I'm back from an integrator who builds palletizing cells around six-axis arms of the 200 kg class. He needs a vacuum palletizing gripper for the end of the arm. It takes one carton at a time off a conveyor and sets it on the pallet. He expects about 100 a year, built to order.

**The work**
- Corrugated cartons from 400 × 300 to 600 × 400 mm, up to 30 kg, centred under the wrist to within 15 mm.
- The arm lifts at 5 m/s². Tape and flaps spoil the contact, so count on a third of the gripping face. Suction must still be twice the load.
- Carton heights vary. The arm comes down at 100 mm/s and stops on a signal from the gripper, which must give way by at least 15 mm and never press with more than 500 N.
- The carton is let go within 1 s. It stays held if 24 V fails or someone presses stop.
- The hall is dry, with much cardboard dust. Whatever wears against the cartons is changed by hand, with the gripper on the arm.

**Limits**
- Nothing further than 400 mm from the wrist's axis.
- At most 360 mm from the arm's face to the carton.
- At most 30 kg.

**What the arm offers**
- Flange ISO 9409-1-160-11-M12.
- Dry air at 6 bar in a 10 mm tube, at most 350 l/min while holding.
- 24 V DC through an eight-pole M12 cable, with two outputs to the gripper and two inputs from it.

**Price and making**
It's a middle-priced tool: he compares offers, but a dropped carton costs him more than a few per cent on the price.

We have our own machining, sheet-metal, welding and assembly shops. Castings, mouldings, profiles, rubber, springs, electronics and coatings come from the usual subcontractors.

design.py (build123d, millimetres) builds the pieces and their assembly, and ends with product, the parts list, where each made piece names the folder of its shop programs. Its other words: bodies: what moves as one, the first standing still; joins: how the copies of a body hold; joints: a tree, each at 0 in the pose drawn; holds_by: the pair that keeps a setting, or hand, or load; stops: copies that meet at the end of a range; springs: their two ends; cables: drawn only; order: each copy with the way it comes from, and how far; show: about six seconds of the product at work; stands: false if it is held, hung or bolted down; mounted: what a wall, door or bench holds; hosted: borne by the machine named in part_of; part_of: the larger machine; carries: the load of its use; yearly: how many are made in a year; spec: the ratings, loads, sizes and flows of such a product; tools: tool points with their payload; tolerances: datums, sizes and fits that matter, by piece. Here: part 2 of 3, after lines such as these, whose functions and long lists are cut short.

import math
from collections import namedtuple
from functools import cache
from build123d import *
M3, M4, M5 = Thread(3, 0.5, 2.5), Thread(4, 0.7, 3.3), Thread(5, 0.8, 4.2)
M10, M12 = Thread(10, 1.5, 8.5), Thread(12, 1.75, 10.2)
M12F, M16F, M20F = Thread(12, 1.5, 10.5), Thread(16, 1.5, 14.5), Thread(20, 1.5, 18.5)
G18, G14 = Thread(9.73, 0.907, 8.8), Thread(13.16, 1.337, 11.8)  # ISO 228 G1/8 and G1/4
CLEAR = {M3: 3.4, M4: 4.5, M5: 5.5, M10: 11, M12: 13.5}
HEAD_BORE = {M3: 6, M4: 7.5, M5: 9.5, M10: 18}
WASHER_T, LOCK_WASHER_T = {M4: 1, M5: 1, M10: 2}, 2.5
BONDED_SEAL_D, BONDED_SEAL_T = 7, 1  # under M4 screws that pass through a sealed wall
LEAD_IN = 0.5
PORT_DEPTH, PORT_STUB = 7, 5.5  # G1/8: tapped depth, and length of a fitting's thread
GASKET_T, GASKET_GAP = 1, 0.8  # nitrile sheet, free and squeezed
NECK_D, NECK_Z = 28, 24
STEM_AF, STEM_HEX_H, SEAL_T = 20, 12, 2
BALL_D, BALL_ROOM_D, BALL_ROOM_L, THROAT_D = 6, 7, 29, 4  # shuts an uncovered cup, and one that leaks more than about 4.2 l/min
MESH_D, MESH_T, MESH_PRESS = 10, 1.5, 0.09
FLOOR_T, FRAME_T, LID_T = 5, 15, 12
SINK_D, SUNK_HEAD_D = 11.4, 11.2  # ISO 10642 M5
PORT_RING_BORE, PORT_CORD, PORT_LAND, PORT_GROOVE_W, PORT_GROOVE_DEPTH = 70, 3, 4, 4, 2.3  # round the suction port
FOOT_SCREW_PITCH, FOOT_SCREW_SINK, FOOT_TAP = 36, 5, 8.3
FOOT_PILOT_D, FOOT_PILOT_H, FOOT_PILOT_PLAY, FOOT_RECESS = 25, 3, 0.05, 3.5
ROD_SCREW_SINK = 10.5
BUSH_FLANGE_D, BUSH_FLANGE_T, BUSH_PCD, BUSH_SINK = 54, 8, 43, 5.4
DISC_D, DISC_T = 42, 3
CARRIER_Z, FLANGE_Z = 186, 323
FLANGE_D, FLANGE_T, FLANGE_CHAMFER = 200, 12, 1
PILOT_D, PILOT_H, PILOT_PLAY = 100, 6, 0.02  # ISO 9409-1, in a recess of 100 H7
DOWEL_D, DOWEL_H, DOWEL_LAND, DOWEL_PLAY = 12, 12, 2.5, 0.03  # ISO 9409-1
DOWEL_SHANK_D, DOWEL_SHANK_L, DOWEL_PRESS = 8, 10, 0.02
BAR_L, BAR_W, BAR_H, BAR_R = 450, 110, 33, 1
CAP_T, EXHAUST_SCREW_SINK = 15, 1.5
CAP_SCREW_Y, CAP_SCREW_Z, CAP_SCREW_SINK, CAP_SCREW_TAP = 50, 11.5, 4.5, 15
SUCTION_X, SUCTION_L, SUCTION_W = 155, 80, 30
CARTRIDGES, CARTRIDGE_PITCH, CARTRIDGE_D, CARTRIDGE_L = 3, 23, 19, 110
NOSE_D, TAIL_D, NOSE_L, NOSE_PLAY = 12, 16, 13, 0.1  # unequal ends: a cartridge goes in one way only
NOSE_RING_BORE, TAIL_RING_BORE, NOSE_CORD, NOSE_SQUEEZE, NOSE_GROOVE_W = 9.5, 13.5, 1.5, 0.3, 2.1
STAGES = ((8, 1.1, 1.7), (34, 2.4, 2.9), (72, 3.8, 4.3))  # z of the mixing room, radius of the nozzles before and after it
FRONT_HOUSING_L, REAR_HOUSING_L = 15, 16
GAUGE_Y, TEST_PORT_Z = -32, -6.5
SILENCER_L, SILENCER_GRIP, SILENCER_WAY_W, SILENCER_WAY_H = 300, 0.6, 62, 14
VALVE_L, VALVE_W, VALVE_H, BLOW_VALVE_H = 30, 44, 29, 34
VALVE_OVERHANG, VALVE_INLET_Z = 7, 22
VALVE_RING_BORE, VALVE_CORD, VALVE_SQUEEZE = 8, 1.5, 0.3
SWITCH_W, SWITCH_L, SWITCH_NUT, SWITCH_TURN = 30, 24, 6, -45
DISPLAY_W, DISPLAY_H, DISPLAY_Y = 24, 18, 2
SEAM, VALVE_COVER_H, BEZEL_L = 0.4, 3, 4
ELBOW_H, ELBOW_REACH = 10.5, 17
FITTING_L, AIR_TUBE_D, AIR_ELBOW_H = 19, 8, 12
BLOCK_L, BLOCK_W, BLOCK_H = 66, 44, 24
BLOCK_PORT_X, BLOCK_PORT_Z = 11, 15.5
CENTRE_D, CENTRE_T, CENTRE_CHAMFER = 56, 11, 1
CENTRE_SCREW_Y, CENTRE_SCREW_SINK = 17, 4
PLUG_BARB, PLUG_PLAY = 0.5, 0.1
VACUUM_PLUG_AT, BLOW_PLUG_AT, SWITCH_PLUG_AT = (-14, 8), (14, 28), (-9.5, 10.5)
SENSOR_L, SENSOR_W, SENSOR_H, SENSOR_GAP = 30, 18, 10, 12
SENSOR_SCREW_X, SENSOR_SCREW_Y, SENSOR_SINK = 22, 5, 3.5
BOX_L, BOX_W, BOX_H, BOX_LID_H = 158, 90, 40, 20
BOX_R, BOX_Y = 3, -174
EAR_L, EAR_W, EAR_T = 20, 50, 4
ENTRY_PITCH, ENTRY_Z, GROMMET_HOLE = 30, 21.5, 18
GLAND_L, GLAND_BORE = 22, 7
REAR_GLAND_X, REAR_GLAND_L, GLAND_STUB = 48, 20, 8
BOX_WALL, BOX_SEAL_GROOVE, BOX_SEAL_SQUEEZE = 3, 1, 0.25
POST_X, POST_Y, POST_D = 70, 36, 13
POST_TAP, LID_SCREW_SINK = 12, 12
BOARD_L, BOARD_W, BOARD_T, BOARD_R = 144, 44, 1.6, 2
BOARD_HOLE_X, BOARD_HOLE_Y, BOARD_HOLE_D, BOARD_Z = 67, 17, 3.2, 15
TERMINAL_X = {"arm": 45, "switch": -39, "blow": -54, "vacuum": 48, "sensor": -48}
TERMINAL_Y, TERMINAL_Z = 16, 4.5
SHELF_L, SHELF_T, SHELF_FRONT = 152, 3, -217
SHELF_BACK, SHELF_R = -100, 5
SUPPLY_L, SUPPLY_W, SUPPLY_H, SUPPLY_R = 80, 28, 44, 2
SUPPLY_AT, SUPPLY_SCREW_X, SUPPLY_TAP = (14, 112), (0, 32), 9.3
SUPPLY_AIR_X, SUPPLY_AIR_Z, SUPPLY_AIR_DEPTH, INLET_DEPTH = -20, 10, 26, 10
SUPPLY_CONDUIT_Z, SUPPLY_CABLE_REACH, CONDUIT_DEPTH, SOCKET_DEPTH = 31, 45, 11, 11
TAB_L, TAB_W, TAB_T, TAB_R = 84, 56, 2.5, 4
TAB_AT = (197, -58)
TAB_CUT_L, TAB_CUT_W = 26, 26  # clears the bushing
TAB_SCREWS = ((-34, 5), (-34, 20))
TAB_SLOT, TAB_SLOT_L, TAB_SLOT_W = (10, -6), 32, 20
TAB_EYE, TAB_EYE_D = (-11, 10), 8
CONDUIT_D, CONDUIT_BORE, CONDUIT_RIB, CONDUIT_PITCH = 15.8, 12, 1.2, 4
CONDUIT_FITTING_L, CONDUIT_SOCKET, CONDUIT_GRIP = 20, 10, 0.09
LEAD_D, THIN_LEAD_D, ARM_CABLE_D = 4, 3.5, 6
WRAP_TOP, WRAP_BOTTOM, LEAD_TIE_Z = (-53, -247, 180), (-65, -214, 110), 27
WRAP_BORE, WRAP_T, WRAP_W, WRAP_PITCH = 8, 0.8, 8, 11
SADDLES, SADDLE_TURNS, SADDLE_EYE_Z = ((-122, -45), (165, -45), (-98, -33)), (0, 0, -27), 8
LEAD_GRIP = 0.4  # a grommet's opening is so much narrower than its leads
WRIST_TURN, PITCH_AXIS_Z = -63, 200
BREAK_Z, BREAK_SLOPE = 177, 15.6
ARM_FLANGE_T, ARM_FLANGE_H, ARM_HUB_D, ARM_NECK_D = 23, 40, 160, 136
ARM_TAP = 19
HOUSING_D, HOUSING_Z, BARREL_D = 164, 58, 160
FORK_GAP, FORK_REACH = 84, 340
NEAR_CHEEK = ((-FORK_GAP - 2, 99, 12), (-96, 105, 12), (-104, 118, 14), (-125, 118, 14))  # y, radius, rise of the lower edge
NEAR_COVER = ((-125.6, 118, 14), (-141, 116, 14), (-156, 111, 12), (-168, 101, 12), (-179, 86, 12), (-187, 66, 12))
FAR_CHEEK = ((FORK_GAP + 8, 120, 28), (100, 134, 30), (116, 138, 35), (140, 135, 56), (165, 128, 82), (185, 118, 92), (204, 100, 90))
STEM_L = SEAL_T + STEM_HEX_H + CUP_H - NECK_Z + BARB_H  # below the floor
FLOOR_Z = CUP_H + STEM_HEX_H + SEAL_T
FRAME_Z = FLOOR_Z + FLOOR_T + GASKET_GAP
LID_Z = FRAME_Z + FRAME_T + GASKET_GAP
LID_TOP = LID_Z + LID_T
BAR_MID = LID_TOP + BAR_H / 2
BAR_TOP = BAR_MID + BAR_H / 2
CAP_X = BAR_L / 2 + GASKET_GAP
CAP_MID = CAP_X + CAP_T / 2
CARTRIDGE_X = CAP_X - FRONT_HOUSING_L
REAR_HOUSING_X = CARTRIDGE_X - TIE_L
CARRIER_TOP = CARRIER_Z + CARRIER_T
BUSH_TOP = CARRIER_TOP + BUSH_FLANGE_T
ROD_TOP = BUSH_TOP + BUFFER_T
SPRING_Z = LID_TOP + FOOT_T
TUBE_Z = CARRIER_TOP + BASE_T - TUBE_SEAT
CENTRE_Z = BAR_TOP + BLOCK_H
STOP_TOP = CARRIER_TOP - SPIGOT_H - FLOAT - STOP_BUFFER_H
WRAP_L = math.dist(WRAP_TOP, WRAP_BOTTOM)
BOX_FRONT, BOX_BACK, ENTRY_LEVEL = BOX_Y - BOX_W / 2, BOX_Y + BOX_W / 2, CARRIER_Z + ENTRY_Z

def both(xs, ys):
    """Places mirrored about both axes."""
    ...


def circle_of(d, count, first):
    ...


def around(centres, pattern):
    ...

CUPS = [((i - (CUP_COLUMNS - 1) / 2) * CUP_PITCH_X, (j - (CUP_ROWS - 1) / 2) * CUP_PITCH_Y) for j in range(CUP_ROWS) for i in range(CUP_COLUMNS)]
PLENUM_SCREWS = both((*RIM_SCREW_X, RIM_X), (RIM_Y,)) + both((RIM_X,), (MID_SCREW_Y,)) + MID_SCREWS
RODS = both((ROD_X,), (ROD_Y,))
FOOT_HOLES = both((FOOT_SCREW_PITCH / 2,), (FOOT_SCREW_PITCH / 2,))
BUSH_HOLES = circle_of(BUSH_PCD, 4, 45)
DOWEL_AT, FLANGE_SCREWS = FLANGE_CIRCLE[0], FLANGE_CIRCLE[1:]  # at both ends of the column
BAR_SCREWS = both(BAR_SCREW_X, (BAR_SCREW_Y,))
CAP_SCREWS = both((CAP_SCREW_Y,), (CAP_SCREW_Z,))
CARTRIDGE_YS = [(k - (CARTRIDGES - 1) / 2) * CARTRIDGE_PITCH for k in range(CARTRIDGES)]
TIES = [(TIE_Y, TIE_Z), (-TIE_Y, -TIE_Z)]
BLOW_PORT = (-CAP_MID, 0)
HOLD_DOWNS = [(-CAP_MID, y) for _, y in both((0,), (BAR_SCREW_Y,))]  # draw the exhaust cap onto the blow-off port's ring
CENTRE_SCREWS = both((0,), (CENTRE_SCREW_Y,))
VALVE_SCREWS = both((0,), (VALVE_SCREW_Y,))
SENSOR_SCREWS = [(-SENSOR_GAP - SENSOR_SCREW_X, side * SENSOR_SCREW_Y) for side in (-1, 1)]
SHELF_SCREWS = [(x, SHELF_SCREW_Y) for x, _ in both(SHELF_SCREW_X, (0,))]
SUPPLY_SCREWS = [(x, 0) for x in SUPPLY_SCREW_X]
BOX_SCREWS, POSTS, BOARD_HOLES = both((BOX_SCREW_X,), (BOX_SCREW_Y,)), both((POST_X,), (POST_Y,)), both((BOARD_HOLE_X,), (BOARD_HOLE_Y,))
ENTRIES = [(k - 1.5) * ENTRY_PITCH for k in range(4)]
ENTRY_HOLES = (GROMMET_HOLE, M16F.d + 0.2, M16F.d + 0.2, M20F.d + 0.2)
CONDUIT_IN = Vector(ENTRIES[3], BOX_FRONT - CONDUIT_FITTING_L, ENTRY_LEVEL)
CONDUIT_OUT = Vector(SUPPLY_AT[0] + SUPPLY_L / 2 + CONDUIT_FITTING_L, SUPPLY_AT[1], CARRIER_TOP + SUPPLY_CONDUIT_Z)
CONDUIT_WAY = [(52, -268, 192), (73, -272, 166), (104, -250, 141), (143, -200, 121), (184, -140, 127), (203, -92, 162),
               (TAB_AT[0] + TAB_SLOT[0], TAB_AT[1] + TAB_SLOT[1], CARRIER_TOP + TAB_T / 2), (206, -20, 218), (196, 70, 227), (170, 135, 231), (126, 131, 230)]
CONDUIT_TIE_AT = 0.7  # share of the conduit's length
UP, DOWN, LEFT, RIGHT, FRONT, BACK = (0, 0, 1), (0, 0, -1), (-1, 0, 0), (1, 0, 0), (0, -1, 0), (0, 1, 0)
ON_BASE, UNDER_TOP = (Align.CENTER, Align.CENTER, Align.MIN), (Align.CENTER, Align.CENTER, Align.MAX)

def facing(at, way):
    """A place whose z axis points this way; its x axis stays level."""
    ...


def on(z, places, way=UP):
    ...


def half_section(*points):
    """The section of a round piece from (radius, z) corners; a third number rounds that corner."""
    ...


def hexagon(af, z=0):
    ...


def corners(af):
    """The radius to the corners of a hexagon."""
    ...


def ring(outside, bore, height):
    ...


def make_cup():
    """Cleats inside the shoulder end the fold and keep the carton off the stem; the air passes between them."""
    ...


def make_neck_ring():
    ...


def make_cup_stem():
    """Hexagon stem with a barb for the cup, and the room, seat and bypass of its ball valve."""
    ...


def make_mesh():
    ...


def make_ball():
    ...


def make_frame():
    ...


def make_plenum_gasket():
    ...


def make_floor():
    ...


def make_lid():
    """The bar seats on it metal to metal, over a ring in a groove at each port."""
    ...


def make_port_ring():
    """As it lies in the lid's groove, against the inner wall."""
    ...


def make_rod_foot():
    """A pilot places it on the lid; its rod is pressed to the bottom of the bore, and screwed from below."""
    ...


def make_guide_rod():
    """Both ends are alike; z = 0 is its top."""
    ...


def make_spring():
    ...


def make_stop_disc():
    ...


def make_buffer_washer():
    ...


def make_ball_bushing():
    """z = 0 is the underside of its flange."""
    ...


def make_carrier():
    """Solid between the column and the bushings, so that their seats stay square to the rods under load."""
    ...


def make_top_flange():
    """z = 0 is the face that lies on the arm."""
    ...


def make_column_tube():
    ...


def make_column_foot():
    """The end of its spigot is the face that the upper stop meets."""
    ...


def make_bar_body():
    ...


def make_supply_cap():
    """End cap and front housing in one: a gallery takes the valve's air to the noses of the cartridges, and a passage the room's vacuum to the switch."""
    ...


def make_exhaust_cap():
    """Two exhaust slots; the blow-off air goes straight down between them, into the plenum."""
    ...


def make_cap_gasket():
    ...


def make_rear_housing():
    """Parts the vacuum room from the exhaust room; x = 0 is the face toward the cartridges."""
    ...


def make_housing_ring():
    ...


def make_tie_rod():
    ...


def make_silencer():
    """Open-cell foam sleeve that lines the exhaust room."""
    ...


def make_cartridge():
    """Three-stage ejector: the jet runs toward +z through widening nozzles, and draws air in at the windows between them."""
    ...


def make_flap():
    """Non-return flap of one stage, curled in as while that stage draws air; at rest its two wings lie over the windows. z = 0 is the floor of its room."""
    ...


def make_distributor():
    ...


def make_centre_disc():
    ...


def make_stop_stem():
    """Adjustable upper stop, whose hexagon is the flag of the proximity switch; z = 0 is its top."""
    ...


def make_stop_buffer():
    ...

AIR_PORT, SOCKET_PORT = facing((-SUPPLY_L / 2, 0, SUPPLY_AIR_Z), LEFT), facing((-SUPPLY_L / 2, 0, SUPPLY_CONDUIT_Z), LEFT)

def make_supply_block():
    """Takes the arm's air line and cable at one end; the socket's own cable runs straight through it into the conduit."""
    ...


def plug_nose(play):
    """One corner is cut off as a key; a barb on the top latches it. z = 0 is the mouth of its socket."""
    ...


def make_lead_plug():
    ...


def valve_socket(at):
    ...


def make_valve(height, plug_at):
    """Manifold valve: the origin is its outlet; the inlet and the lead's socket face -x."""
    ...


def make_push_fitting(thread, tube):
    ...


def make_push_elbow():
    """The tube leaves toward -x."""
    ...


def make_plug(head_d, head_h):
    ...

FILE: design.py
def make_switch_elbow():
    """The branch points toward +x."""
    with BuildPart() as elbow:
        Box(14, 14, ELBOW_H + 7, align=ON_BASE)
        chamfer(elbow.edges().filter_by(Axis.Z), 2)
        Cylinder(G18.d / 2, PORT_STUB, align=UNDER_TOP)
        with Locations(facing((ELBOW_REACH, 0, ELBOW_H), RIGHT)):
            Cylinder(6.5, ELBOW_REACH, align=UNDER_TOP)
            Hole(G18.d / 2, PORT_DEPTH)
            Hole(2.5, ELBOW_REACH + 2.5)
        Hole(2, ELBOW_H)
    return elbow.part


SWITCH_SOCKET = facing((*SWITCH_PLUG_AT, SWITCH_NUT), DOWN)


def make_vacuum_switch():
    """Port at z = 0, face toward +z, keys toward -y."""
    face = SWITCH_NUT + SWITCH_L
    with BuildPart() as switch:
        with BuildSketch(Plane.XY.offset(SWITCH_NUT)):
            RectangleRounded(SWITCH_W, SWITCH_W, 1.5)
        extrude(amount=SWITCH_L)
        chamfer(switch.edges().group_by(Axis.Z)[-1], LEAD_IN)
        with BuildSketch(Plane.XY.offset(face - BEZEL_L)):  # seam of the bezel
            Rectangle(SWITCH_W + 1, SWITCH_W + 1)
            RectangleRounded(SWITCH_W - 2 * SEAM, SWITCH_W - 2 * SEAM, 1.5, mode=Mode.SUBTRACT)
        extrude(amount=SEAM, mode=Mode.SUBTRACT)
        extrude(hexagon(12), SWITCH_NUT)
        Cylinder(G18.d / 2, PORT_STUB, align=UNDER_TOP)
        Hole(1.5, PORT_STUB + 1)
        with Locations((0, DISPLAY_Y, face)):
            Box(DISPLAY_W, DISPLAY_H, 2, mode=Mode.SUBTRACT)
        with Locations([(x, -11, face) for x in (-8, 0, 8)]):
            Cylinder(2.4, 1.2, align=ON_BASE)
        add(SWITCH_SOCKET * plug_nose(PLUG_PLAY), mode=Mode.SUBTRACT)
    return switch.part


def make_switch_display():
    with BuildPart() as display:
        with Locations((0, DISPLAY_Y, SWITCH_NUT + SWITCH_L)):
            Box(DISPLAY_W, DISPLAY_H, 1, align=UNDER_TOP)
    return display.part


def make_proximity_switch():
    """Senses toward +x from x = 0; z = 0 is its mounting face."""
    with BuildPart() as switch:
        with Locations((-SENSOR_L / 2, 0, 0)):
            Box(SENSOR_L, SENSOR_W, SENSOR_H, align=UNDER_TOP)
        chamfer(switch.edges().filter_by(Axis.Z), 1)
        with Locations(on(-SENSOR_H, [(x + SENSOR_GAP, y) for x, y in SENSOR_SCREWS], DOWN)):
            CounterBoreHole(CLEAR[M3] / 2, HEAD_BORE[M3] / 2, SENSOR_SINK)
    return switch.part


# ---- Junction box and leads

def make_shelf():
    """The origin lies under the middle of the box."""
    with BuildPart() as shelf:
        with BuildSketch():
            with Locations((0, (SHELF_FRONT + SHELF_BACK) / 2 - BOX_Y)):
                RectangleRounded(SHELF_L, SHELF_BACK - SHELF_FRONT, SHELF_R)
        extrude(amount=SHELF_T)
        with Locations(BOX_SCREWS):
            Hole(CLEAR[M4] / 2)
        with Locations([(x, y - BOX_Y) for x, y in SHELF_SCREWS]):
            Hole(CLEAR[M5] / 2)
    return shelf.part


def make_conduit_tab():
    with BuildPart() as tab:
        with BuildSketch() as blank:
            Rectangle(TAB_L, TAB_W)
            with Locations((-TAB_L / 2, -TAB_W / 2)):
                Rectangle(2 * TAB_CUT_L, 2 * TAB_CUT_W, mode=Mode.SUBTRACT)
            fillet(blank.vertices(), TAB_R)
            with Locations(TAB_SLOT):
                SlotOverall(TAB_SLOT_L, TAB_SLOT_W, rotation=90, mode=Mode.SUBTRACT)
        extrude(amount=TAB_T)
        with Locations(TAB_SCREWS):
            Hole(CLEAR[M4] / 2)
        with Locations(TAB_EYE):
            Hole(TAB_EYE_D / 2)
    return tab.part


def box_outline(z, inset=0.0):
    with BuildSketch(Plane.XY.offset(z)) as section:
        RectangleRounded(BOX_L - 2 * inset, BOX_W - 2 * inset, max(BOX_R - inset, 1.5))
    return section.sketch


def make_box():
    with BuildPart() as box:
        extrude(box_outline(0), BOX_H)
        chamfer(box.edges().group_by(Axis.Z)[-1], 0.4)
        with BuildSketch():
            RectangleRounded(BOX_L + 2 * EAR_L, EAR_W, 8)
            with Locations(both(((BOX_L + EAR_L) / 2 + 2,), (0,))):
                SlotOverall(16, 5, rotation=90, mode=Mode.SUBTRACT)
        extrude(amount=EAR_T)
        extrude(box_outline(BOX_WALL, BOX_WALL), BOX_H, mode=Mode.SUBTRACT)
        with Locations(POSTS):
            Cylinder(POST_D / 2, BOX_H, align=ON_BASE)
        with Locations(BOARD_HOLES):
            Cylinder(3.5, BOARD_Z, align=ON_BASE)
        with Locations(on(BOX_H, POSTS)):
            Hole(M4.d / 2, POST_TAP)
        with Locations(on(BOARD_Z, BOARD_HOLES)):
            Hole(1.15, BOARD_Z - BOX_WALL)
        with Locations(BOX_SCREWS):
            Hole(CLEAR[M4] / 2)
        for x, d in zip(ENTRIES, ENTRY_HOLES):
            with Locations(facing((x, -BOX_W / 2, ENTRY_Z), FRONT)):
                Hole(d / 2, BOX_WALL + 1)
        with Locations([facing((x, BOX_W / 2, ENTRY_Z), BACK) for x in (-REAR_GLAND_X, REAR_GLAND_X)]):
            Hole(M12F.d / 2 + 0.1, BOX_WALL + 1)
    return box.part


def make_box_lid():
    with BuildPart() as lid:
        extrude(box_outline(0), BOX_LID_H)
        chamfer(lid.edges().group_by(Axis.Z)[0], 0.4)
        fillet(lid.edges().group_by(Axis.Z)[-1], 1)
        extrude(box_outline(0, BOX_WALL), BOX_LID_H - BOX_WALL, mode=Mode.SUBTRACT)
        with Locations(POSTS):
            Cylinder(POST_D / 2, BOX_LID_H - 1, align=ON_BASE)
        with Locations(on(BOX_LID_H, POSTS)):
            CounterBoreHole(CLEAR[M4] / 2, 4.3, LID_SCREW_SINK)
        extrude(seal_track(0.8), BOX_SEAL_GROOVE, mode=Mode.SUBTRACT)
    return lid.part


def seal_track(half_width):
    middle = BOX_WALL / 2 + 0.1
    with BuildSketch() as track:
        for side, mode in ((1, Mode.ADD), (-1, Mode.SUBTRACT)):
            inset = middle - side * half_width
            RectangleRounded(BOX_L - 2 * inset, BOX_W - 2 * inset, BOX_R + 1 - inset, mode=mode)
    return track.sketch


def make_box_seal():
    with BuildPart() as seal:
        extrude(seal_track(0.5), BOX_SEAL_GROOVE + BOX_SEAL_SQUEEZE)
    return seal.part


def make_terminal_board():
    with BuildPart() as board:
        with BuildSketch():
            RectangleRounded(BOARD_L, BOARD_W, BOARD_R)
        extrude(amount=BOARD_T)
        with Locations(BOARD_HOLES):
            Hole(BOARD_HOLE_D / 2)
    return board.part


def make_gland(thread, af, bore, length):
    with BuildPart() as gland:
        extrude(hexagon(af), 3.5)
        extrude(hexagon(af, 6), length - 12)
        revolve(half_section((0, -GLAND_STUB), (thread.d / 2, -GLAND_STUB), (thread.d / 2, 6), (af / 2 - 0.3, 6), (af / 2 - 0.3, length, 4), (0, length)), Axis.Z)
        Hole(bore / 2)
    return gland.part


def make_gland_plug():
    with BuildPart() as plug:
        Cylinder(GLAND_BORE / 2 + 0.02, 12, align=UNDER_TOP)
    return plug.part


def make_gland_nut(thread, af):
    with BuildPart() as nut:
        extrude(hexagon(af), 4.5)
        Hole(thread.d / 2)
    return nut.part


def make_grommet(hole, wall, lead_d, leads, collar_d, collar_h):
    """Its opening grips one lead, or two side by side."""
    groove, lip = hole / 2 + 0.1, hole / 2 + 1.5
    with BuildPart() as grommet:
        revolve(half_section((0, collar_h), (collar_d / 2, collar_h, 0.6 * collar_h), (collar_d / 2, 0), (groove, 0), (groove, -wall), (lip, -wall), (hole / 2, -wall - 2.5), (0, -wall - 2.5)), Axis.Z)
        with BuildSketch():
            if leads > 1:
                SlotOverall(leads * lead_d - LEAD_GRIP, lead_d - LEAD_GRIP)
            else:
                Circle((lead_d - LEAD_GRIP) / 2)
        extrude(amount=hole, both=True, mode=Mode.SUBTRACT)
    return grommet.part


def make_conduit_fitting():
    """Its claw ring stands in the conduit's second groove."""
    claw = CONDUIT_FITTING_L - CONDUIT_SOCKET + 1.5 * CONDUIT_PITCH
    with BuildPart() as fitting:
        revolve(half_section((0, -GLAND_STUB), (M20F.d / 2, -GLAND_STUB), (M20F.d / 2, 0), (12, 0), (12, 3), (11, 3), (11, CONDUIT_FITTING_L, 1.5), (0, CONDUIT_FITTING_L)), Axis.Z)
        Hole(CONDUIT_BORE / 2)
        with Locations((0, 0, CONDUIT_FITTING_L)):
            Hole((CONDUIT_D - CONDUIT_GRIP) / 2, CONDUIT_SOCKET)
        revolve(half_section((11, claw - 0.8), (CONDUIT_D / 2, claw - 0.8), (CONDUIT_D / 2 - 0.7, claw), (CONDUIT_D / 2, claw + 0.8), (11, claw + 0.8)), Axis.Z)
    return fitting.part


def make_arm_socket():
    with BuildPart() as socket:
        extrude(hexagon(19), 4)
        Cylinder(M16F.d / 2, GLAND_STUB, align=UNDER_TOP)
        Cylinder(6, 15, align=ON_BASE)
        with Locations((0, 0, 15)):
            Hole(4.5, 9)
        with Locations(on(6, circle_of(5.5, 7, 0) + [(0, 0)])):
            Cylinder(0.4, 6, align=ON_BASE)
    return socket.part


@cache
def conduit_path():
    with BuildLine() as path:
        Line(CONDUIT_IN + Vector(BACK) * CONDUIT_SOCKET, CONDUIT_IN)
        Spline(CONDUIT_IN, *CONDUIT_WAY, CONDUIT_OUT, tangents=(FRONT, LEFT), tangent_scalars=(1, 1))
        Line(CONDUIT_OUT, CONDUIT_OUT + Vector(LEFT) * CONDUIT_SOCKET)
    return Wire(path.edges())


def make_conduit():
    """Corrugated conduit as it hangs; the origin is the mouth of the box's fitting."""
    path = conduit_path()
    steps, across, planes = 2 * round(path.length / CONDUIT_PITCH), Vector(RIGHT), []
    for k in range(steps + 1):
        way = path % (k / steps)
        across = (across - way * across.dot(way)).normalized()
        planes.append(Plane(path @ (k / steps) - CONDUIT_IN, x_dir=across, z_dir=way))
    outside = [Wire.make_circle(CONDUIT_D / 2 - CONDUIT_RIB * (k % 2), plane) for k, plane in enumerate(planes)]
    inside = [Wire.make_circle(CONDUIT_BORE / 2, plane) for plane in planes[::2]]
    ends = [Face(outside[k], [inside[k]]) for k in (0, -1)]
    return Solid(Shell([*Shell.make_loft(outside, ruled=True).faces(), *Shell.make_loft(inside, ruled=True).faces(), *ends]))


def make_cable_tie(bore, tail):
    """The tail leaves the head toward +y."""
    with BuildPart() as tie:
        Cylinder(bore / 2 + 1, 3.6)
        with Locations((bore / 2 + 2, 0, 0)):
            Box(4, 5, 5)
        with Locations((bore / 2 + 2, tail / 2, 0)):
            Box(1.2, tail, 3.6)
        Hole(bore / 2)
    return tie.part


def make_spiral_wrap():
    with BuildPart() as wrap:
        with BuildLine() as turns:
            Helix(WRAP_PITCH, WRAP_L - WRAP_W, (WRAP_BORE + WRAP_T) / 2, center=(0, 0, WRAP_W / 2))
        with BuildSketch(Plane.XZ):
            with Locations(((WRAP_BORE + WRAP_T) / 2, WRAP_W / 2)):
                Rectangle(WRAP_T, WRAP_W)
        sweep(path=turns.line, is_frenet=True)
    return wrap.part


def make_tie_saddle():
    """Adhesive saddle with its tie drawn round the leads, which run along x."""
    with BuildPart() as saddle:
        Box(19, 19, 2.5, align=ON_BASE)
        with Locations(facing((0, 0, SADDLE_EYE_Z), RIGHT)):
            Cylinder(SADDLE_EYE_Z - 1.5, 4)
            Hole(LEAD_D + 0.8, 3)
        with Locations((0, 0, 2 * SADDLE_EYE_Z)):
            Box(5, 5, 5)
    return saddle.part


# ---- End of the arm's wrist

def wrist_break():
    """The plane at which the arm is broken off."""
    return Plane(Location((0, 0, BREAK_Z)) * Rot(0, 0, -WRIST_TURN) * Rot(BREAK_SLOPE, 0, 0))


def cheek_section(y, radius, rise):
    """Round about the pitch axis, and straight on along the forearm."""
    with BuildSketch(Plane.XZ.offset(-y)) as section:
        with BuildLine():
            end = ThreePointArc((0, PITCH_AXIS_Z + radius), (-radius, PITCH_AXIS_Z), (0, PITCH_AXIS_Z - radius))
            belly = TangentArc(end @ 1, (FORK_REACH, PITCH_AXIS_Z - radius + rise), tangent=(1, 0))
            Polyline(belly @ 1, (FORK_REACH, PITCH_AXIS_Z + radius), end @ 0)
        make_face()
    return section.sketch


def radial(angle, radius, z):
    way = Vector(RIGHT).rotate(Axis.Z, angle)
    return facing(way * radius + Vector(0, 0, z), way)


def oil_plug(d):
    add(Pos(0, 0, -1) * ring(d + 2, d, 2), mode=Mode.SUBTRACT)
    Hole(3, 4)


def make_arm_flange():
    rim, hub, neck = FLANGE_D / 2, ARM_HUB_D / 2, ARM_NECK_D / 2
    with BuildPart() as flange:
        revolve(half_section((0, PILOT_H + 2), (PILOT_D / 2, PILOT_H + 2), (PILOT_D / 2, 1), (PILOT_D / 2 + 1, 0), (rim, 0), (rim, ARM_FLANGE_T, 2), (hub + 3, ARM_FLANGE_T + 2, 6),
                             (neck + 3, ARM_FLANGE_H, 6), (0, ARM_FLANGE_H)), Axis.Z)
        with Locations(on(0, FLANGE_SCREWS, DOWN)):
            Hole(M12.d / 2, ARM_TAP)
        with Locations(on(0, [DOWEL_AT], DOWN)):
            Hole(DOWEL_D / 2, DOWEL_H + 0.5)
        with Locations(radial(WRIST_TURN - 39, hub - 1, ARM_FLANGE_H - 8)):
            Cylinder(7, 10, align=UNDER_TOP)
            oil_plug(11)
    return flange.part


def make_wrist_housing():
    r, lug = HOUSING_D / 2, -24
    with BuildPart() as housing:
        revolve(half_section((0, ARM_FLANGE_H + 0.5), (ARM_NECK_D / 2, ARM_FLANGE_H + 0.5), (ARM_NECK_D / 2, HOUSING_Z), (r, HOUSING_Z, 1), (r, HOUSING_Z + 19), (r - 1, HOUSING_Z + 19.5),
                             (r + 1, HOUSING_Z + 21), (r + 1, 104, 6), (r - 14, 116, 10), (r - 4, 150, 30), (r - 4, PITCH_AXIS_Z + 30), (0, PITCH_AXIS_Z + 30)), Axis.Z)
        with Locations(facing((0, 0, PITCH_AXIS_Z), BACK)):
            Cylinder(BARREL_D / 2, 2 * FORK_GAP)
        with Locations(on(HOUSING_Z, [p for k, p in enumerate(circle_of(2 * r - 13, 30, -3)) if k % 5 != 3])):
            Cylinder(4.5, 8, align=UNDER_TOP)
        for z, reach, width in ((HOUSING_Z + 4, 16, 38), (HOUSING_Z + 14, 17, 44), (HOUSING_Z + 32, 13, 62), (HOUSING_Z + 48, -3, 66)):
            with BuildSketch(Plane.XY.offset(z)):
                with Locations(Rot(0, 0, lug) * Pos(r + reach - 25, 0)):
                    RectangleRounded(50, width, width / 3)
        loft()
        with Locations(Rot(0, 0, lug) * Pos(r + 2, 0, HOUSING_Z + 4)):
            Cylinder(11, 10, align=UNDER_TOP)
            with Locations((0, 0, -8)):
                add(make_hex_nut(24, 16, 0).moved(Pos(0, 0, -16)))
        for angle, z, turn in ((-51, 86, -72), (16, 106, 4)):
            with Locations(facing(radial(angle, r + 8, z).position, Vector(RIGHT).rotate(Axis.Z, turn))):
                Cylinder(14, 40, align=UNDER_TOP)
                oil_plug(19)
        with Locations(radial(-4, r - 2, 127)):
            Cylinder(9, 20, align=UNDER_TOP)
            Hole(5, 14)
        with Locations(radial(11, r + 2, 160)):
            Cylinder(13, 30, align=UNDER_TOP)
            Hole(9, 14)
        with BuildSketch(Plane(radial(-78, r + 8, 0))):  # synchronising plate
            Polygon((-26, 94), (-26, 84), (-12, 58), (-11, 42), (12, 42), (13, 58), (26, 80), (26, 94), align=None)
        extrude(amount=-14)
        with Locations([radial(-78, r + 8, 88) * Pos(x, 0, 0) for x in (-20, 20)]):
            Cylinder(3.5, 3, align=ON_BASE)
            with Locations((0, 0, 3)):
                Hole(1.5, 2)
        with Locations(radial(-78, r + 8, 54)):  # its vernier, and the screw under it
            Box(22, 8, 2, align=ON_BASE)
            with Locations((0, 0, 2)):
                with GridLocations(3, 0, 7, 1):
                    Box(0.6, 6, 1, mode=Mode.SUBTRACT)
            with Locations((0, -8, 0)):
                Cylinder(2, 1, align=ON_BASE)
        with Locations(radial(30, ARM_NECK_D / 2, 47)):  # grease nipple
            Cylinder(4, 16)
            Cylinder(2.5, 12, align=ON_BASE)
        split(bisect_by=wrist_break(), keep=Keep.BOTTOM)
    return housing.part


def make_near_cheek():
    with BuildPart() as cheek:
        loft([cheek_section(*row) for row in NEAR_CHEEK], ruled=True)
        with Locations(facing((0, -FORK_GAP, PITCH_AXIS_Z), BACK)):
            Cylinder(BARREL_D / 2 + 1, 3, align=UNDER_TOP)
        split(bisect_by=wrist_break(), keep=Keep.BOTTOM)
    return cheek.part


def make_side_cover():
    with BuildPart() as cover:
        loft([cheek_section(*row) for row in NEAR_COVER])
        with Locations(facing((0, NEAR_COVER[0][0], PITCH_AXIS_Z), BACK)):
            Cylinder(BARREL_D / 2 + 15, NEAR_CHEEK[-1][0] - NEAR_COVER[0][0], align=ON_BASE)
        for x, z, d in ((7, 92, 9), (140, 95, 20)):  # wells of the cover's screws
            with Locations(facing((x, NEAR_COVER[1][0], z), FRONT)):
                Cylinder(d / 2, 60, align=ON_BASE, mode=Mode.SUBTRACT)
                with Locations((0, 0, -1)):
                    add(make_cap_screw(M4 if d < M10.d else M10, 3))
        split(bisect_by=wrist_break(), keep=Keep.BOTTOM)
    return cover.part


def make_far_cheek():
    with BuildPart() as cheek:
        loft([cheek_section(*row) for row in FAR_CHEEK])
        with Locations(facing((0, FORK_GAP, PITCH_AXIS_Z), BACK)):
            Cylinder(BARREL_D / 2 + 3, 10, align=ON_BASE)
            with Locations((0, 0, 3)):
                Cone(BARREL_D / 2 + 12, BARREL_D / 2 + 24, 8, align=ON_BASE)
        split(bisect_by=wrist_break(), keep=Keep.BOTTOM)
    return cheek.part


# ---- Standard parts

def shank(d, length):
    tip = min(0.12 * d, 0.6)
    return [(0, -length), (d / 2 - tip, -length), (d / 2, tip - length)]


def make_cap_screw(thread, length):
    d = thread.d
    head, key = {3: (5.5, 2.5), 4: (7, 3), 5: (8.5, 4), 10: (16, 8), 12: (18, 10)}[d]
    with BuildPart() as screw:
        revolve(half_section(*shank(d, length), (d / 2, 0), (head / 2, 0), (head / 2, 0.9 * d), (head / 2 - 0.09 * d, d), (0, d)), Axis.Z)
        extrude(hexagon(key, d), -0.55 * d, mode=Mode.SUBTRACT)
    return screw.part


def make_button_screw(length):
    with BuildPart() as screw:
        revolve(half_section(*shank(4, length), (2, 0), (3.8, 0), (3.8, 0.35), (3, 1.6, 3), (1.55, 2.2), (0, 2.2)), Axis.Z)
        extrude(hexagon(2.5, 2.2), -1.3, mode=Mode.SUBTRACT)
    return screw.part


def make_sunk_screw(length):
    with BuildPart() as screw:
        revolve(half_section(*shank(M5.d, length), (M5.d / 2, (M5.d - SUNK_HEAD_D) / 2), (SUNK_HEAD_D / 2, 0), (0, 0)), Axis.Z)
        extrude(hexagon(3), -2.2, mode=Mode.SUBTRACT)
    return screw.part


def make_pan_screw(d, length, head, height, point=0.0):
    tip = [(0, -length), (0.3, -length), (d / 2, point - length)] if point else shank(d, length)
    with BuildPart() as screw:
        revolve(half_section(*tip, (d / 2, 0), (head / 2, 0), (head / 2, 0.5 * height), (0.31 * head, height), (0, height)), Axis.Z)
        with Locations((0, 0, height), Pos(0, 0, height) * Rot(0, 0, 90)):
            Box(0.5 * head, 0.8, height, mode=Mode.SUBTRACT)
    return screw.part


def make_hex_nut(af, height, d, collar=0.0):
    edge = corners(af) - af / 2
    with BuildPart() as nut:
        revolve(half_section((d / 2, 0), (af / 2, 0), (af / 2 + 2 * edge, 1.6 * edge), (af / 2 + 2 * edge, height - 1.6 * edge), (af / 2, height), (d / 2, height)), Axis.Z)
        extrude(hexagon(af), height, mode=Mode.INTERSECT)
        if collar:
            revolve(half_section((d / 2, height), (0.47 * af, height), (0.4 * af, height + collar), (d / 2, height + collar)), Axis.Z)
    return nut.part


def make_dowel():
    """Diamond pin on its shoulder at z = 0: the head bears only along the bolt circle, so that it doesn't fight the pilot."""
    r, land = (DOWEL_D - DOWEL_PLAY) / 2, DOWEL_LAND / 2
    with BuildPart() as pin:
        Cylinder(r, DOWEL_H, align=ON_BASE)
        chamfer(pin.edges().sort_by(Axis.Z)[-1], 1.2)
        with BuildSketch():
            Polygon((-r, -land), (0, 0.5 - r), (r, -land), (r, land), (0, r - 0.5), (-r, land), align=None)
        extrude(amount=DOWEL_H, mode=Mode.INTERSECT)
        Cylinder(DOWEL_SHANK_D / 2, DOWEL_SHANK_L, align=UNDER_TOP)
        chamfer(pin.edges().sort_by(Axis.Z)[0], LEAD_IN)
    return pin.part


def make_o_ring(bore, cord):
    with BuildPart() as seal:
        Torus((bore + cord) / 2, cord / 2)
    return seal.part


# ---- Places of the copies

def cap_place(end):
    return Pos(end * CAP_X, 0, BAR_MID) * Rot(0, 0, 90 - 90 * end)


def valve_place(end):
    return Pos(end * CAP_MID, 0, BAR_TOP) * Rot(0, 0, 90 - 90 * end)


def gasket_place(z):
    """A gasket in the gap above z."""
    return Pos(0, 0, z - (GASKET_T - GASKET_GAP) / 2)


def block_port(x, side):
    return facing((x, side * BLOCK_W / 2, BAR_TOP + BLOCK_PORT_Z), (0, side, 0))


def copies(places, piece):
    return [place * piece for place in places]


WRIST = Pos(0, 0, FLANGE_Z) * Rot(0, 0, WRIST_TURN)
BOX = Pos(0, BOX_Y, CARRIER_Z)
SUPPLY = Pos(*SUPPLY_AT, CARRIER_TOP)
ELBOW = Pos(CAP_MID, GAUGE_Y, BAR_TOP) * Rot(0, 0, SWITCH_TURN)
SWITCH = ELBOW * facing((ELBOW_REACH, 0, ELBOW_H), RIGHT)
FRONT_ENTRIES = [facing((x, BOX_FRONT, ENTRY_LEVEL), FRONT) for x in ENTRIES]
REAR_ENTRIES = [facing((x, BOX_BACK, ENTRY_LEVEL), BACK) for x in (-REAR_GLAND_X, REAR_GLAND_X)]
INSIDE_WALL = Pos(0, 0, -BOX_WALL) * Rot(180, 0, 0)
VALVE_INLETS = [valve_place(end) * facing((VALVE_OVERHANG - VALVE_L, 0, VALVE_INLET_Z), LEFT) for end in (1, -1)]
PLUGS = [valve_place(1) * valve_socket(VACUUM_PLUG_AT), valve_place(-1) * valve_socket(BLOW_PLUG_AT), SWITCH * SWITCH_SOCKET]
AIR_OUT = SUPPLY * facing((SUPPLY_AIR_X, SUPPLY_W / 2, SUPPLY_AIR_Z), BACK)
CARTRIDGE_PLACES = [facing((CARTRIDGE_X, y, BAR_MID), LEFT) for y in CARTRIDGE_YS]
TIE_SEATS = [facing((REAR_HOUSING_X - REAR_HOUSING_L, y, BAR_MID + z), LEFT) for y, z in TIES]
SADDLE_PLACES = [Pos(*at, BAR_TOP) * Rot(0, 0, turn) for at, turn in zip(SADDLES, SADDLE_TURNS)]
WRAP = facing(WRAP_BOTTOM, Vector(WRAP_TOP) - Vector(WRAP_BOTTOM))

if __name__ == "__main__":
    m5x12, m4x25, m4x35, m10x25 = make_cap_screw(M5, 12), make_cap_screw(M4, 25), make_cap_screw(M4, 35), make_cap_screw(M10, 25)
    push_fitting, plug, conduit_fitting = make_push_fitting(G18, AIR_TUBE_D), make_plug(13, 3), make_conduit_fitting()
    bonded_seal = ring(BONDED_SEAL_D, M4.d + 0.1, BONDED_SEAL_T)
    conduit_tie = facing(conduit_path() @ CONDUIT_TIE_AT, -(conduit_path() % CONDUIT_TIE_AT))
    assembly = Compound(children=[
        WRIST * make_wrist_housing(),  # Arm wrist housing-1
        WRIST * make_near_cheek(),  # Arm near cheek-1
        WRIST * make_side_cover(),  # Arm side cover-1
        WRIST * make_far_cheek(),  # Arm far cheek-1
        Pos(0, 0, FLANGE_Z) * make_arm_flange(),  # Arm tool flange-1
        Pos(0, 0, FLANGE_Z) * make_top_flange(),  # Top flange-1
        *copies([facing((*DOWEL_AT, FLANGE_Z), UP), facing((*DOWEL_AT, CARRIER_TOP), DOWN)], make_dowel()),  # Flange dowel
        *copies(on(FLANGE_Z - FLANGE_T, FLANGE_SCREWS, DOWN), ring(18, 12.2, LOCK_WASHER_T)),  # Flange lock washer
        *copies(on(FLANGE_Z - FLANGE_T - LOCK_WASHER_T, FLANGE_SCREWS, DOWN), make_cap_screw(M12, 30)),  # Flange screw
        Pos(0, 0, TUBE_Z) * make_column_tube(),  # Column tube-1
        Pos(0, 0, CARRIER_TOP) * make_column_foot(),  # Column foot-1
        Pos(0, 0, CARRIER_Z) * make_carrier(),  # Carrier-1
        *copies(on(CARRIER_Z, FLANGE_SCREWS, DOWN), ring(20, 10.5, WASHER_T[M10])),  # Column washer
        *copies(on(CARRIER_Z - WASHER_T[M10], FLANGE_SCREWS, DOWN), m10x25),  # Column screw
        *copies(on(CARRIER_TOP, RODS), make_ball_bushing()),  # Ball bushing
        *copies(on(BUSH_TOP - BUSH_SINK, around(RODS, BUSH_HOLES)), m5x12),  # Bushing screw
        Pos(-SENSOR_GAP, 0, CARRIER_Z) * make_proximity_switch(),  # Proximity switch-1
        *copies(on(CARRIER_Z - SENSOR_H + SENSOR_SINK, SENSOR_SCREWS, DOWN), make_cap_screw(M3, 12)),  # Sensor screw
        SUPPLY * make_supply_block(),  # Supply block-1
        *copies(on(CARRIER_Z, around([SUPPLY_AT], SUPPLY_SCREWS), DOWN), make_cap_screw(M5, 20)),  # Supply block screw
        SUPPLY * AIR_PORT * make_push_fitting(G14, 10),  # Air inlet-1
        SUPPLY * SOCKET_PORT * make_arm_socket(),  # Arm socket-1
        AIR_OUT * push_fitting,  # Push fitting-1
        Pos(*TAB_AT, CARRIER_TOP) * make_conduit_tab(),  # Conduit tab-1
        *copies(on(CARRIER_TOP + TAB_T, around([TAB_AT], TAB_SCREWS)), make_button_screw(12)),  # Tab screw
        Pos(*TAB_AT, CARRIER_TOP + TAB_T) * Pos(*TAB_EYE) * make_grommet(TAB_EYE_D, TAB_T, THIN_LEAD_D, 1, 12, 2),  # Tab grommet-1
        BOX * Pos(0, 0, -SHELF_T) * make_shelf(),  # Shelf-1
        *copies(on(CARRIER_Z - SHELF_T, SHELF_SCREWS, DOWN), m5x12),  # Shelf screw
        BOX * make_box(),  # Junction box-1
        *copies([BOX * p for p in on(BOX_WALL, BOX_SCREWS)], bonded_seal),  # Box screw seal
        *copies([BOX * p for p in on(BOX_WALL + BONDED_SEAL_T, BOX_SCREWS)], make_button_screw(16)),  # Box screw
        *copies([BOX * p for p in on(-SHELF_T, BOX_SCREWS, DOWN)], ring(12, 4.3, WASHER_T[M4])),  # Box washer
        *copies([BOX * p for p in on(-SHELF_T - WASHER_T[M4], BOX_SCREWS, DOWN)], make_hex_nut(7, 3.2, 4, 1.8)),  # Box nut
        BOX * Pos(0, 0, BOARD_Z) * make_terminal_board(),  # Terminal board-1
        *copies([BOX * p for p in on(BOARD_Z + BOARD_T, BOARD_HOLES)], make_pan_screw(2.9, 9.5, 5.5, 2.4, 2.3)),  # Board screw
        BOX * Pos(0, 0, BOX_H - BOX_SEAL_SQUEEZE) * make_box_seal(),  # Box seal-1
        BOX * Pos(0, 0, BOX_H) * make_box_lid(),  # Box lid-1
        *copies([BOX * p for p in on(BOX_H + BOX_LID_H - LID_SCREW_SINK, POSTS)], make_pan_screw(4, 16, 8, 3.1)),  # Box lid screw
        FRONT_ENTRIES[0] * make_grommet(GROMMET_HOLE, BOX_WALL, LEAD_D, 2, 24, 4),  # Lead grommet-1
        *copies([p * Rot(0, 0, 30) for p in FRONT_ENTRIES[1:3]], make_gland(M16F, 19, GLAND_BORE, GLAND_L)),  # Spare gland
        *copies([p * Pos(0, 0, GLAND_L - 1) for p in FRONT_ENTRIES[1:3]], make_gland_plug()),  # Gland plug
        *copies([p * INSIDE_WALL for p in FRONT_ENTRIES[1:3]], make_gland_nut(M16F, 22)),  # Spare gland nut
        *copies(REAR_ENTRIES, make_gland(M12F, 15, THIN_LEAD_D + 0.3, REAR_GLAND_L)),  # Rear gland
        *copies([p * INSIDE_WALL for p in REAR_ENTRIES], make_gland_nut(M12F, 17)),  # Rear gland nut
        *copies([FRONT_ENTRIES[3], SUPPLY * facing((SUPPLY_L / 2, 0, SUPPLY_CONDUIT_Z), RIGHT)], conduit_fitting),  # Conduit fitting
        FRONT_ENTRIES[3] * INSIDE_WALL * make_gland_nut(M20F, 24),  # Conduit nut-1
        Pos(CONDUIT_IN) * make_conduit(),  # Conduit-1
        conduit_tie * make_cable_tie(CONDUIT_D - 0.1, 22),  # Conduit tie-1
        WRAP * make_spiral_wrap(),  # Spiral wrap-1
        WRAP * Pos(0, 0, LEAD_TIE_Z) * Rot(0, 0, 180) * make_cable_tie(WRAP_BORE + 2 * WRAP_T, 5),  # Lead tie-1
        Pos(0, 0, LID_Z) * make_lid(),  # Plenum lid-1
        Pos(0, 0, FRAME_Z) * make_frame(),  # Plenum frame-1
        Pos(0, 0, FLOOR_Z) * make_floor(),  # Plenum floor-1
        *copies([gasket_place(FRAME_Z + FRAME_T), gasket_place(FLOOR_Z + FLOOR_T)], make_plenum_gasket()),  # Plenum gasket
        *copies(on(FLOOR_Z + (SINK_D - SUNK_HEAD_D) / 2, PLENUM_SCREWS, DOWN), make_sunk_screw(45)),  # Plenum screw
        *copies(on(LID_TOP, PLENUM_SCREWS), ring(10, 5.3, WASHER_T[M5])),  # Plenum washer
        *copies(on(LID_TOP + WASHER_T[M5], PLENUM_SCREWS), make_hex_nut(8, 4.7, 5, 1.5)),  # Plenum nut
        *copies(on(FLOOR_Z - SEAL_T, CUPS), ring(STEM_AF - 1, G14.d + 0.1, SEAL_T)),  # Stem seal
        *copies(on(FLOOR_Z, CUPS), make_cup_stem()),  # Cup stem
        *copies(on(FLOOR_Z - STEM_L + MESH_T + BALL_D / 2, CUPS), make_ball()),  # Valve ball
        *copies(on(FLOOR_Z - STEM_L, CUPS), make_mesh()),  # Mesh filter
        *copies(on(0, CUPS), make_cup()),  # Suction cup
        *copies(on(NECK_Z, CUPS), make_neck_ring()),  # Neck ring
        *copies(on(LID_TOP, RODS), make_rod_foot()),  # Rod foot
        *copies(on(SPRING_Z - FOOT_SCREW_SINK, around(RODS, FOOT_HOLES)), m5x12),  # Foot screw

        *copies(on(ROD_TOP, RODS), make_guide_rod()),  # Guide rod
        *copies(on(SPRING_Z, RODS), make_spring()),  # Spring
        *copies(on(BUSH_TOP, RODS), make_buffer_washer()),  # Buffer washer
        *copies(on(ROD_TOP, RODS), make_stop_disc()),  # Stop disc
        *copies(on(ROD_TOP + DISC_T, RODS), ring(16, 10.2, LOCK_WASHER_T)),  # Rod lock washer
        *copies(on(ROD_TOP + DISC_T + LOCK_WASHER_T, RODS), m10x25),  # Rod screw
        *copies(on(LID_TOP - FOOT_PILOT_H + ROD_SCREW_SINK, RODS, DOWN), m10x25),  # Rod screw
        Pos(SUCTION_X, 0, LID_TOP - PORT_GROOVE_DEPTH + PORT_CORD / 2) * make_port_ring(),  # Port ring-1
        Pos(*BLOW_PORT, LID_TOP + VALVE_SQUEEZE - VALVE_CORD / 2) * make_o_ring(VALVE_RING_BORE, VALVE_CORD),  # Blow-off ring-1
        Pos(0, 0, BAR_MID) * make_bar_body(),  # Bar body-1
        *copies(on(BAR_TOP, BAR_SCREWS + HOLD_DOWNS), make_button_screw(40)),  # Bar screw
        *copies([facing((end * BAR_L / 2, 0, BAR_MID), (end, 0, 0)) * gasket_place(0) for end in (1, -1)], make_cap_gasket()),  # Cap gasket
        cap_place(1) * make_supply_cap(),  # Supply cap-1
        cap_place(-1) * make_exhaust_cap(),  # Exhaust cap-1
        *copies([cap_place(end) * facing((CAP_T - sink, y, z), RIGHT) for end, sink in ((1, CAP_SCREW_SINK), (-1, EXHAUST_SCREW_SINK)) for y, z in CAP_SCREWS], m4x25),  # Cap screw
        *copies(CARTRIDGE_PLACES, make_cartridge()),  # Ejector cartridge
        *copies([p * Pos(0, 0, z) for p in CARTRIDGE_PLACES for z, _, _ in STAGES], make_flap()),  # Non-return flap
        *copies([p * Pos(0, 0, -NOSE_L / 2) for p in CARTRIDGE_PLACES], make_o_ring(NOSE_RING_BORE, NOSE_CORD)),  # Nose ring
        *copies([p * Pos(0, 0, CARTRIDGE_L + NOSE_L / 2) for p in CARTRIDGE_PLACES], make_o_ring(TAIL_RING_BORE, NOSE_CORD)),  # Tail ring
        *copies([facing((CARTRIDGE_X, y, BAR_MID + z), LEFT) for y, z in TIES], make_tie_rod()),  # Tie rod
        Pos(REAR_HOUSING_X, 0, BAR_MID) * make_rear_housing(),  # Rear housing-1
        Pos(REAR_HOUSING_X - REAR_HOUSING_L / 2, 0, BAR_MID) * make_housing_ring(),  # Housing ring-1
        *copies(TIE_SEATS, bonded_seal),  # Tie seal
        *copies([p * Pos(0, 0, BONDED_SEAL_T) for p in TIE_SEATS], m4x25),  # Tie screw
        Pos(-BAR_L / 2, 0, BAR_MID) * make_silencer(),  # Silencer-1
        cap_place(1) * facing((CAP_T / 2, BAR_W / 2, 0), BACK) * plug,  # Port plug-1
        cap_place(1) * facing((CAP_T, GAUGE_Y, TEST_PORT_Z), RIGHT) * make_plug(12, 14),  # Test port cap-1
        ELBOW * make_switch_elbow(),  # Switch elbow-1
        SWITCH * make_vacuum_switch(),  # Vacuum switch-1
        SWITCH * make_switch_display(),  # Switch display-1
        *copies([valve_place(end) * Pos(0, 0, VALVE_CORD / 2 - VALVE_SQUEEZE) for end in (1, -1)], make_o_ring(VALVE_RING_BORE, VALVE_CORD)),  # Valve ring
        valve_place(1) * make_valve(VALVE_H, VACUUM_PLUG_AT),  # Vacuum valve-1
        valve_place(-1) * make_valve(BLOW_VALVE_H, BLOW_PLUG_AT),  # Blow-off valve-1
        *copies(PLUGS, make_lead_plug()),  # Lead plug
        *copies([valve_place(end) * p for end in (1, -1) for p in on(VALVE_H, VALVE_SCREWS)], m4x35),  # Valve screw
        *copies([*VALVE_INLETS, block_port(-BLOCK_PORT_X, 1), block_port(BLOCK_PORT_X, 1)], push_fitting),  # Push fitting
        Pos(0, 0, BAR_TOP) * make_distributor(),  # Distributor-1
        block_port(-BLOCK_PORT_X, -1) * make_push_elbow(),  # Push elbow-1
        *copies([block_port(BLOCK_PORT_X, -1), facing((BLOCK_L / 2, 0, BAR_TOP + BLOCK_PORT_Z), RIGHT)], plug),  # Port plug
        Pos(0, 0, CENTRE_Z) * make_centre_disc(),  # Centre disc-1
        *copies(on(CENTRE_Z + CENTRE_T - CENTRE_SCREW_SINK, CENTRE_SCREWS), m4x35),  # Centre screw
        Pos(0, 0, CENTRE_Z + CENTRE_T) * make_hex_nut(18, 6, 12),  # Stop nut-1
        Pos(0, 0, STOP_TOP) * make_stop_stem(),  # Stop stem-1
        Pos(0, 0, STOP_TOP) * make_stop_buffer(),  # Stop buffer-1
        *copies(SADDLE_PLACES, make_tie_saddle()),  # Tie saddle
    ])


# ---- The product

def each(name, count, first=1):
    return [f"{name}-{k}" for k in range(first, first + count)]


def made(folder, material, finish, **more):
    return {"folder": folder, "material": material, "finish": finish, **more}


def bought(name, finish, material, grams, **more):
    return {"bought": name, "finish": finish, "material": material, "grams": grams, **more}


def standard(name, finish="stainless steel"):
    return {"bought": name, "finish": finish}


def thread_at(thread, male, start, way, length):
    return {"male": male, "d": thread.d, "pitch": thread.pitch, "from": list(start), "to": list(Vector(start) + Vector(way) * length)}


def stub(thread, length=PORT_STUB):
    return [thread_at(thread, True, (0, 0, 0), DOWN, length)]


def nut_thread(thread, length=4.5):
    return [thread_at(thread, False, (0, 0, 0), UP, length)]


def put(names, way, travel, **more):
    return {"put": [names] if isinstance(names, str) else names, "from": list(way), "travel": travel, **more}


def laid(d, finish, *stations):
    """A cable through (body, point) stations; where no direction is given it follows the neighbours."""
    points = [Vector(s[1]) for s in stations]
    through = []
    for k, (body, _, *way) in enumerate(stations):
        way = Vector(way[0]) if way else (points[k + 1] - points[k]).normalized() + (points[k] - points[k - 1]).normalized()
        through.append([body, [round(v, 2) for v in points[k]], [round(v, 3) for v in way.normalized()]])
    return {"d": d, "finish": finish, "through": through}


def mouth(place, z, body, outward=True):
    """The station at a height z on the axis of a fitting."""
    return body, (place * Pos(0, 0, z)).position, place.z_axis.direction * (1 if outward else -1)


def terminal(name, side):
    return "carrier", (TERMINAL_X[name], BOX_Y + side * (TERMINAL_Y + 4), CARRIER_Z + BOARD_Z + BOARD_T + TERMINAL_Z), (0, side, 0)


def hanging_lead(name, side):
    """From the board through the grommet and the wrap, in a slack loop to the saddle on the bar."""
    beside, down = Vector(side * LEAD_D / 2, 0, 0), Vector(WRAP_BOTTOM) - Vector(WRAP_TOP)
    return [terminal(name, -1), ("carrier", Vector(ENTRIES[0], BOX_FRONT + BOX_WALL + 3, ENTRY_LEVEL) + beside, FRONT),
            ("carrier", Vector(ENTRIES[0], BOX_FRONT - 6, ENTRY_LEVEL) + beside, FRONT), ("carrier", Vector(-49, -246, 199) + beside),
            ("carrier", Vector(WRAP_TOP) + beside, down), ("carrier", Vector(WRAP_BOTTOM) + beside, down),
            ("plate", Vector(-72, -168, 85) + beside, (-0.2, 1, -0.05)), ("plate", Vector(-88, -122, 88) + beside), ("plate", Vector(-98, -80, 107) + beside),
            ("plate", Vector(*SADDLES[0], BAR_TOP + SADDLE_EYE_Z) + Vector(0, side * LEAD_D / 2, 0), LEFT)]


def spare_coil(turns=2.5):
    """The blow-off lead's spare length, coiled on the left end of the bar."""
    tilted = Pos(-227, -52, 121) * Rot(0, -21, 0)
    steps = [(k * math.pi / 3, k / 6) for k in range(round(6 * turns) + 1)]
    return [("plate", (tilted * Pos(-34 * math.sin(a), -23 * math.cos(a), (LEAD_D + 0.2) * rise)).position) for a, rise in steps]


ALU, STEEL, STAINLESS, NITRILE = "aluminium 6061-T6", "mild steel S235", "stainless steel 304", "rubber NBR"
ANODISED, PAINTED, RED, ARM_GREY, BOX_GREY = "#d3d6dc anodised aluminium", "#c3cfcf paint", "#8e2038 anodised aluminium", "#9ba1aa paint", "#8791a0 plastic"
WRIST_UNIT = "six-axis robot arm, 200 kg class (the end of its wrist)"
SWITCH_UNIT = "digital vacuum switch -100 kPa, 24 V 1 W, PNP, G1/8"
EJECTOR_UNIT = "three-stage ejector cartridge with a non-return flap at each stage, 6 bar, 105 l/min air, 360 l/min suction"
BOX_UNIT = "ABS enclosure 158 x 90 x 60 with ears"
N_CUPS, N_PLENUM = len(CUPS), len(PLENUM_SCREWS)
PAYLOAD_KG, AIR_BAR = 30, 6
VALVE_THREAD = [thread_at(G18, False, (VALVE_OVERHANG - VALVE_L, 0, VALVE_INLET_Z), RIGHT, PORT_DEPTH)]
ARM = ["Arm wrist housing-1", "Arm near cheek-1", "Arm side cover-1", "Arm far cheek-1"]

COLUMN_STEPS = [{"put": ["Column foot-1"]}, put("Column tube-1", UP, 10), put("Top flange-1", UP, 10), put("Flange dowel-1", UP, 30), put("Flange dowel-2", DOWN, 30)]
EJECTOR_STEPS = [
    {"put": ["Supply cap-1"]}, put("Port plug-1", BACK, 10), put("Test port cap-1", RIGHT, 10), put("Cap gasket-1", LEFT, 20), put(each("Tie rod", 2), LEFT, 12),
    *[step for k in range(CARTRIDGES) for step in (
        {"group": f"cartridge {k + 1}", "steps": [{"put": [f"Ejector cartridge-{k + 1}", *each("Non-return flap", len(STAGES), len(STAGES) * k + 1)]},
                                                  put(f"Nose ring-{k + 1}", RIGHT, 10), put(f"Tail ring-{k + 1}", LEFT, 10)]},
        put(f"@cartridge {k + 1}", LEFT, 130))],
    {"group": "rear housing", "steps": [{"put": ["Rear housing-1"]}, put("Housing ring-1", LEFT, 14)]}, put("@rear housing", LEFT, 20),
    put(each("Tie seal", 2), LEFT, 5), put(each("Tie screw", 2), LEFT, 30),
]
BAR_STEPS = [
    {"put": ["Bar body-1"]}, {"group": "ejector set", "steps": EJECTOR_STEPS}, put("@ejector set", RIGHT, 150), put(each("Cap screw", 4), RIGHT, 35),
    put("Silencer-1", LEFT, SILENCER_L + 5), put("Cap gasket-2", LEFT, 5), put("Exhaust cap-1", LEFT, 10), put(each("Cap screw", 4, 5), LEFT, 35),
]
FLOOR_STEPS = [
    {"put": ["Plenum floor-1"]}, put(each("Stem seal", N_CUPS), DOWN, 5), put(each("Cup stem", N_CUPS), DOWN, 12),
    put(each("Valve ball", N_CUPS), DOWN, 12), put(each("Mesh filter", N_CUPS), DOWN, 5),
]
DISTRIBUTOR_STEPS = [
    {"put": ["Distributor-1"]}, put("Port plug-2", FRONT, 10), put("Port plug-3", RIGHT, 10), put("Push elbow-1", FRONT, 10), put(each("Push fitting", 2, 4), BACK, 10),
]
BOX_STEPS = [
    {"put": ["Junction box-1"]}, put("Lead grommet-1", FRONT, 10), put("Conduit fitting-1", FRONT, 12), put("Conduit nut-1", BACK, 8),
    put(each("Spare gland", 2), FRONT, 12), put(each("Spare gland nut", 2), BACK, 8), put(each("Gland plug", 2), FRONT, 16),
    put(each("Rear gland", 2), BACK, 12), put(each("Rear gland nut", 2), FRONT, 8),
    put("Shelf-1", DOWN, 5), put(each("Box screw seal", 4), UP, 40), put(each("Box screw", 4), UP, 55), put(each("Box washer", 4), DOWN, 15), put(each("Box nut", 4), DOWN, 15),
    put("Terminal board-1", UP, 35), put(each("Board screw", 4), UP, 40),
]
SUPPLY_STEPS = [{"put": ["Supply block-1"]}, put("Air inlet-1", LEFT, 12), put("Arm socket-1", LEFT, 12), put("Push fitting-1", BACK, 10), put("Conduit fitting-2", RIGHT, 12)]
CARRIER_STEPS = [
    {"put": ["Carrier-1"]}, {"group": "column", "steps": COLUMN_STEPS}, put("@column", UP, 20),
    put(each("Column washer", len(FLANGE_SCREWS)), DOWN, 5), put(each("Column screw", len(FLANGE_SCREWS)), DOWN, 30),
    put("Proximity switch-1", DOWN, 15), put(each("Sensor screw", 2), DOWN, 20), put("Conduit tab-1", UP, 15), put(each("Tab screw", 2), UP, 20), put("Tab grommet-1", UP, 10),
    {"group": "supply block", "steps": SUPPLY_STEPS}, put("@supply block", BACK, 60), put(each("Supply block screw", 2), DOWN, 25),
    {"group": "box", "steps": BOX_STEPS}, put("@box", FRONT, 40), put(each("Shelf screw", 4), DOWN, 15),
]


def copies_in(steps):
    return [name for step in steps for name in (copies_in(step["steps"]) if "group" in step else step["put"]) if not name.startswith("@")]


WIRING_STEPS = [
    {"put": ["Conduit-1"], "in_place": "threaded"}, {"put": ["Conduit tie-1"], "in_place": "tied"}, {"put": ["Spiral wrap-1"], "in_place": "wound"}, {"put": ["Lead tie-1"], "in_place": "tied"},
    {"group": "box lid", "steps": [{"put": ["Box lid-1"]}, put("Box seal-1", DOWN, 5)]}, put("@box lid", UP, 20), put(each("Box lid screw", 4), UP, 35),
]
MOUNTING_STEPS = [{"put": [f"{name}-{k + 1}"], "path": [[0, 0, -drop], [round(4 * x), round(4 * y), 0]]}
                  for k, (x, y) in enumerate(FLANGE_SCREWS) for name, drop in (("Flange lock washer", 5), ("Flange screw", 31))]
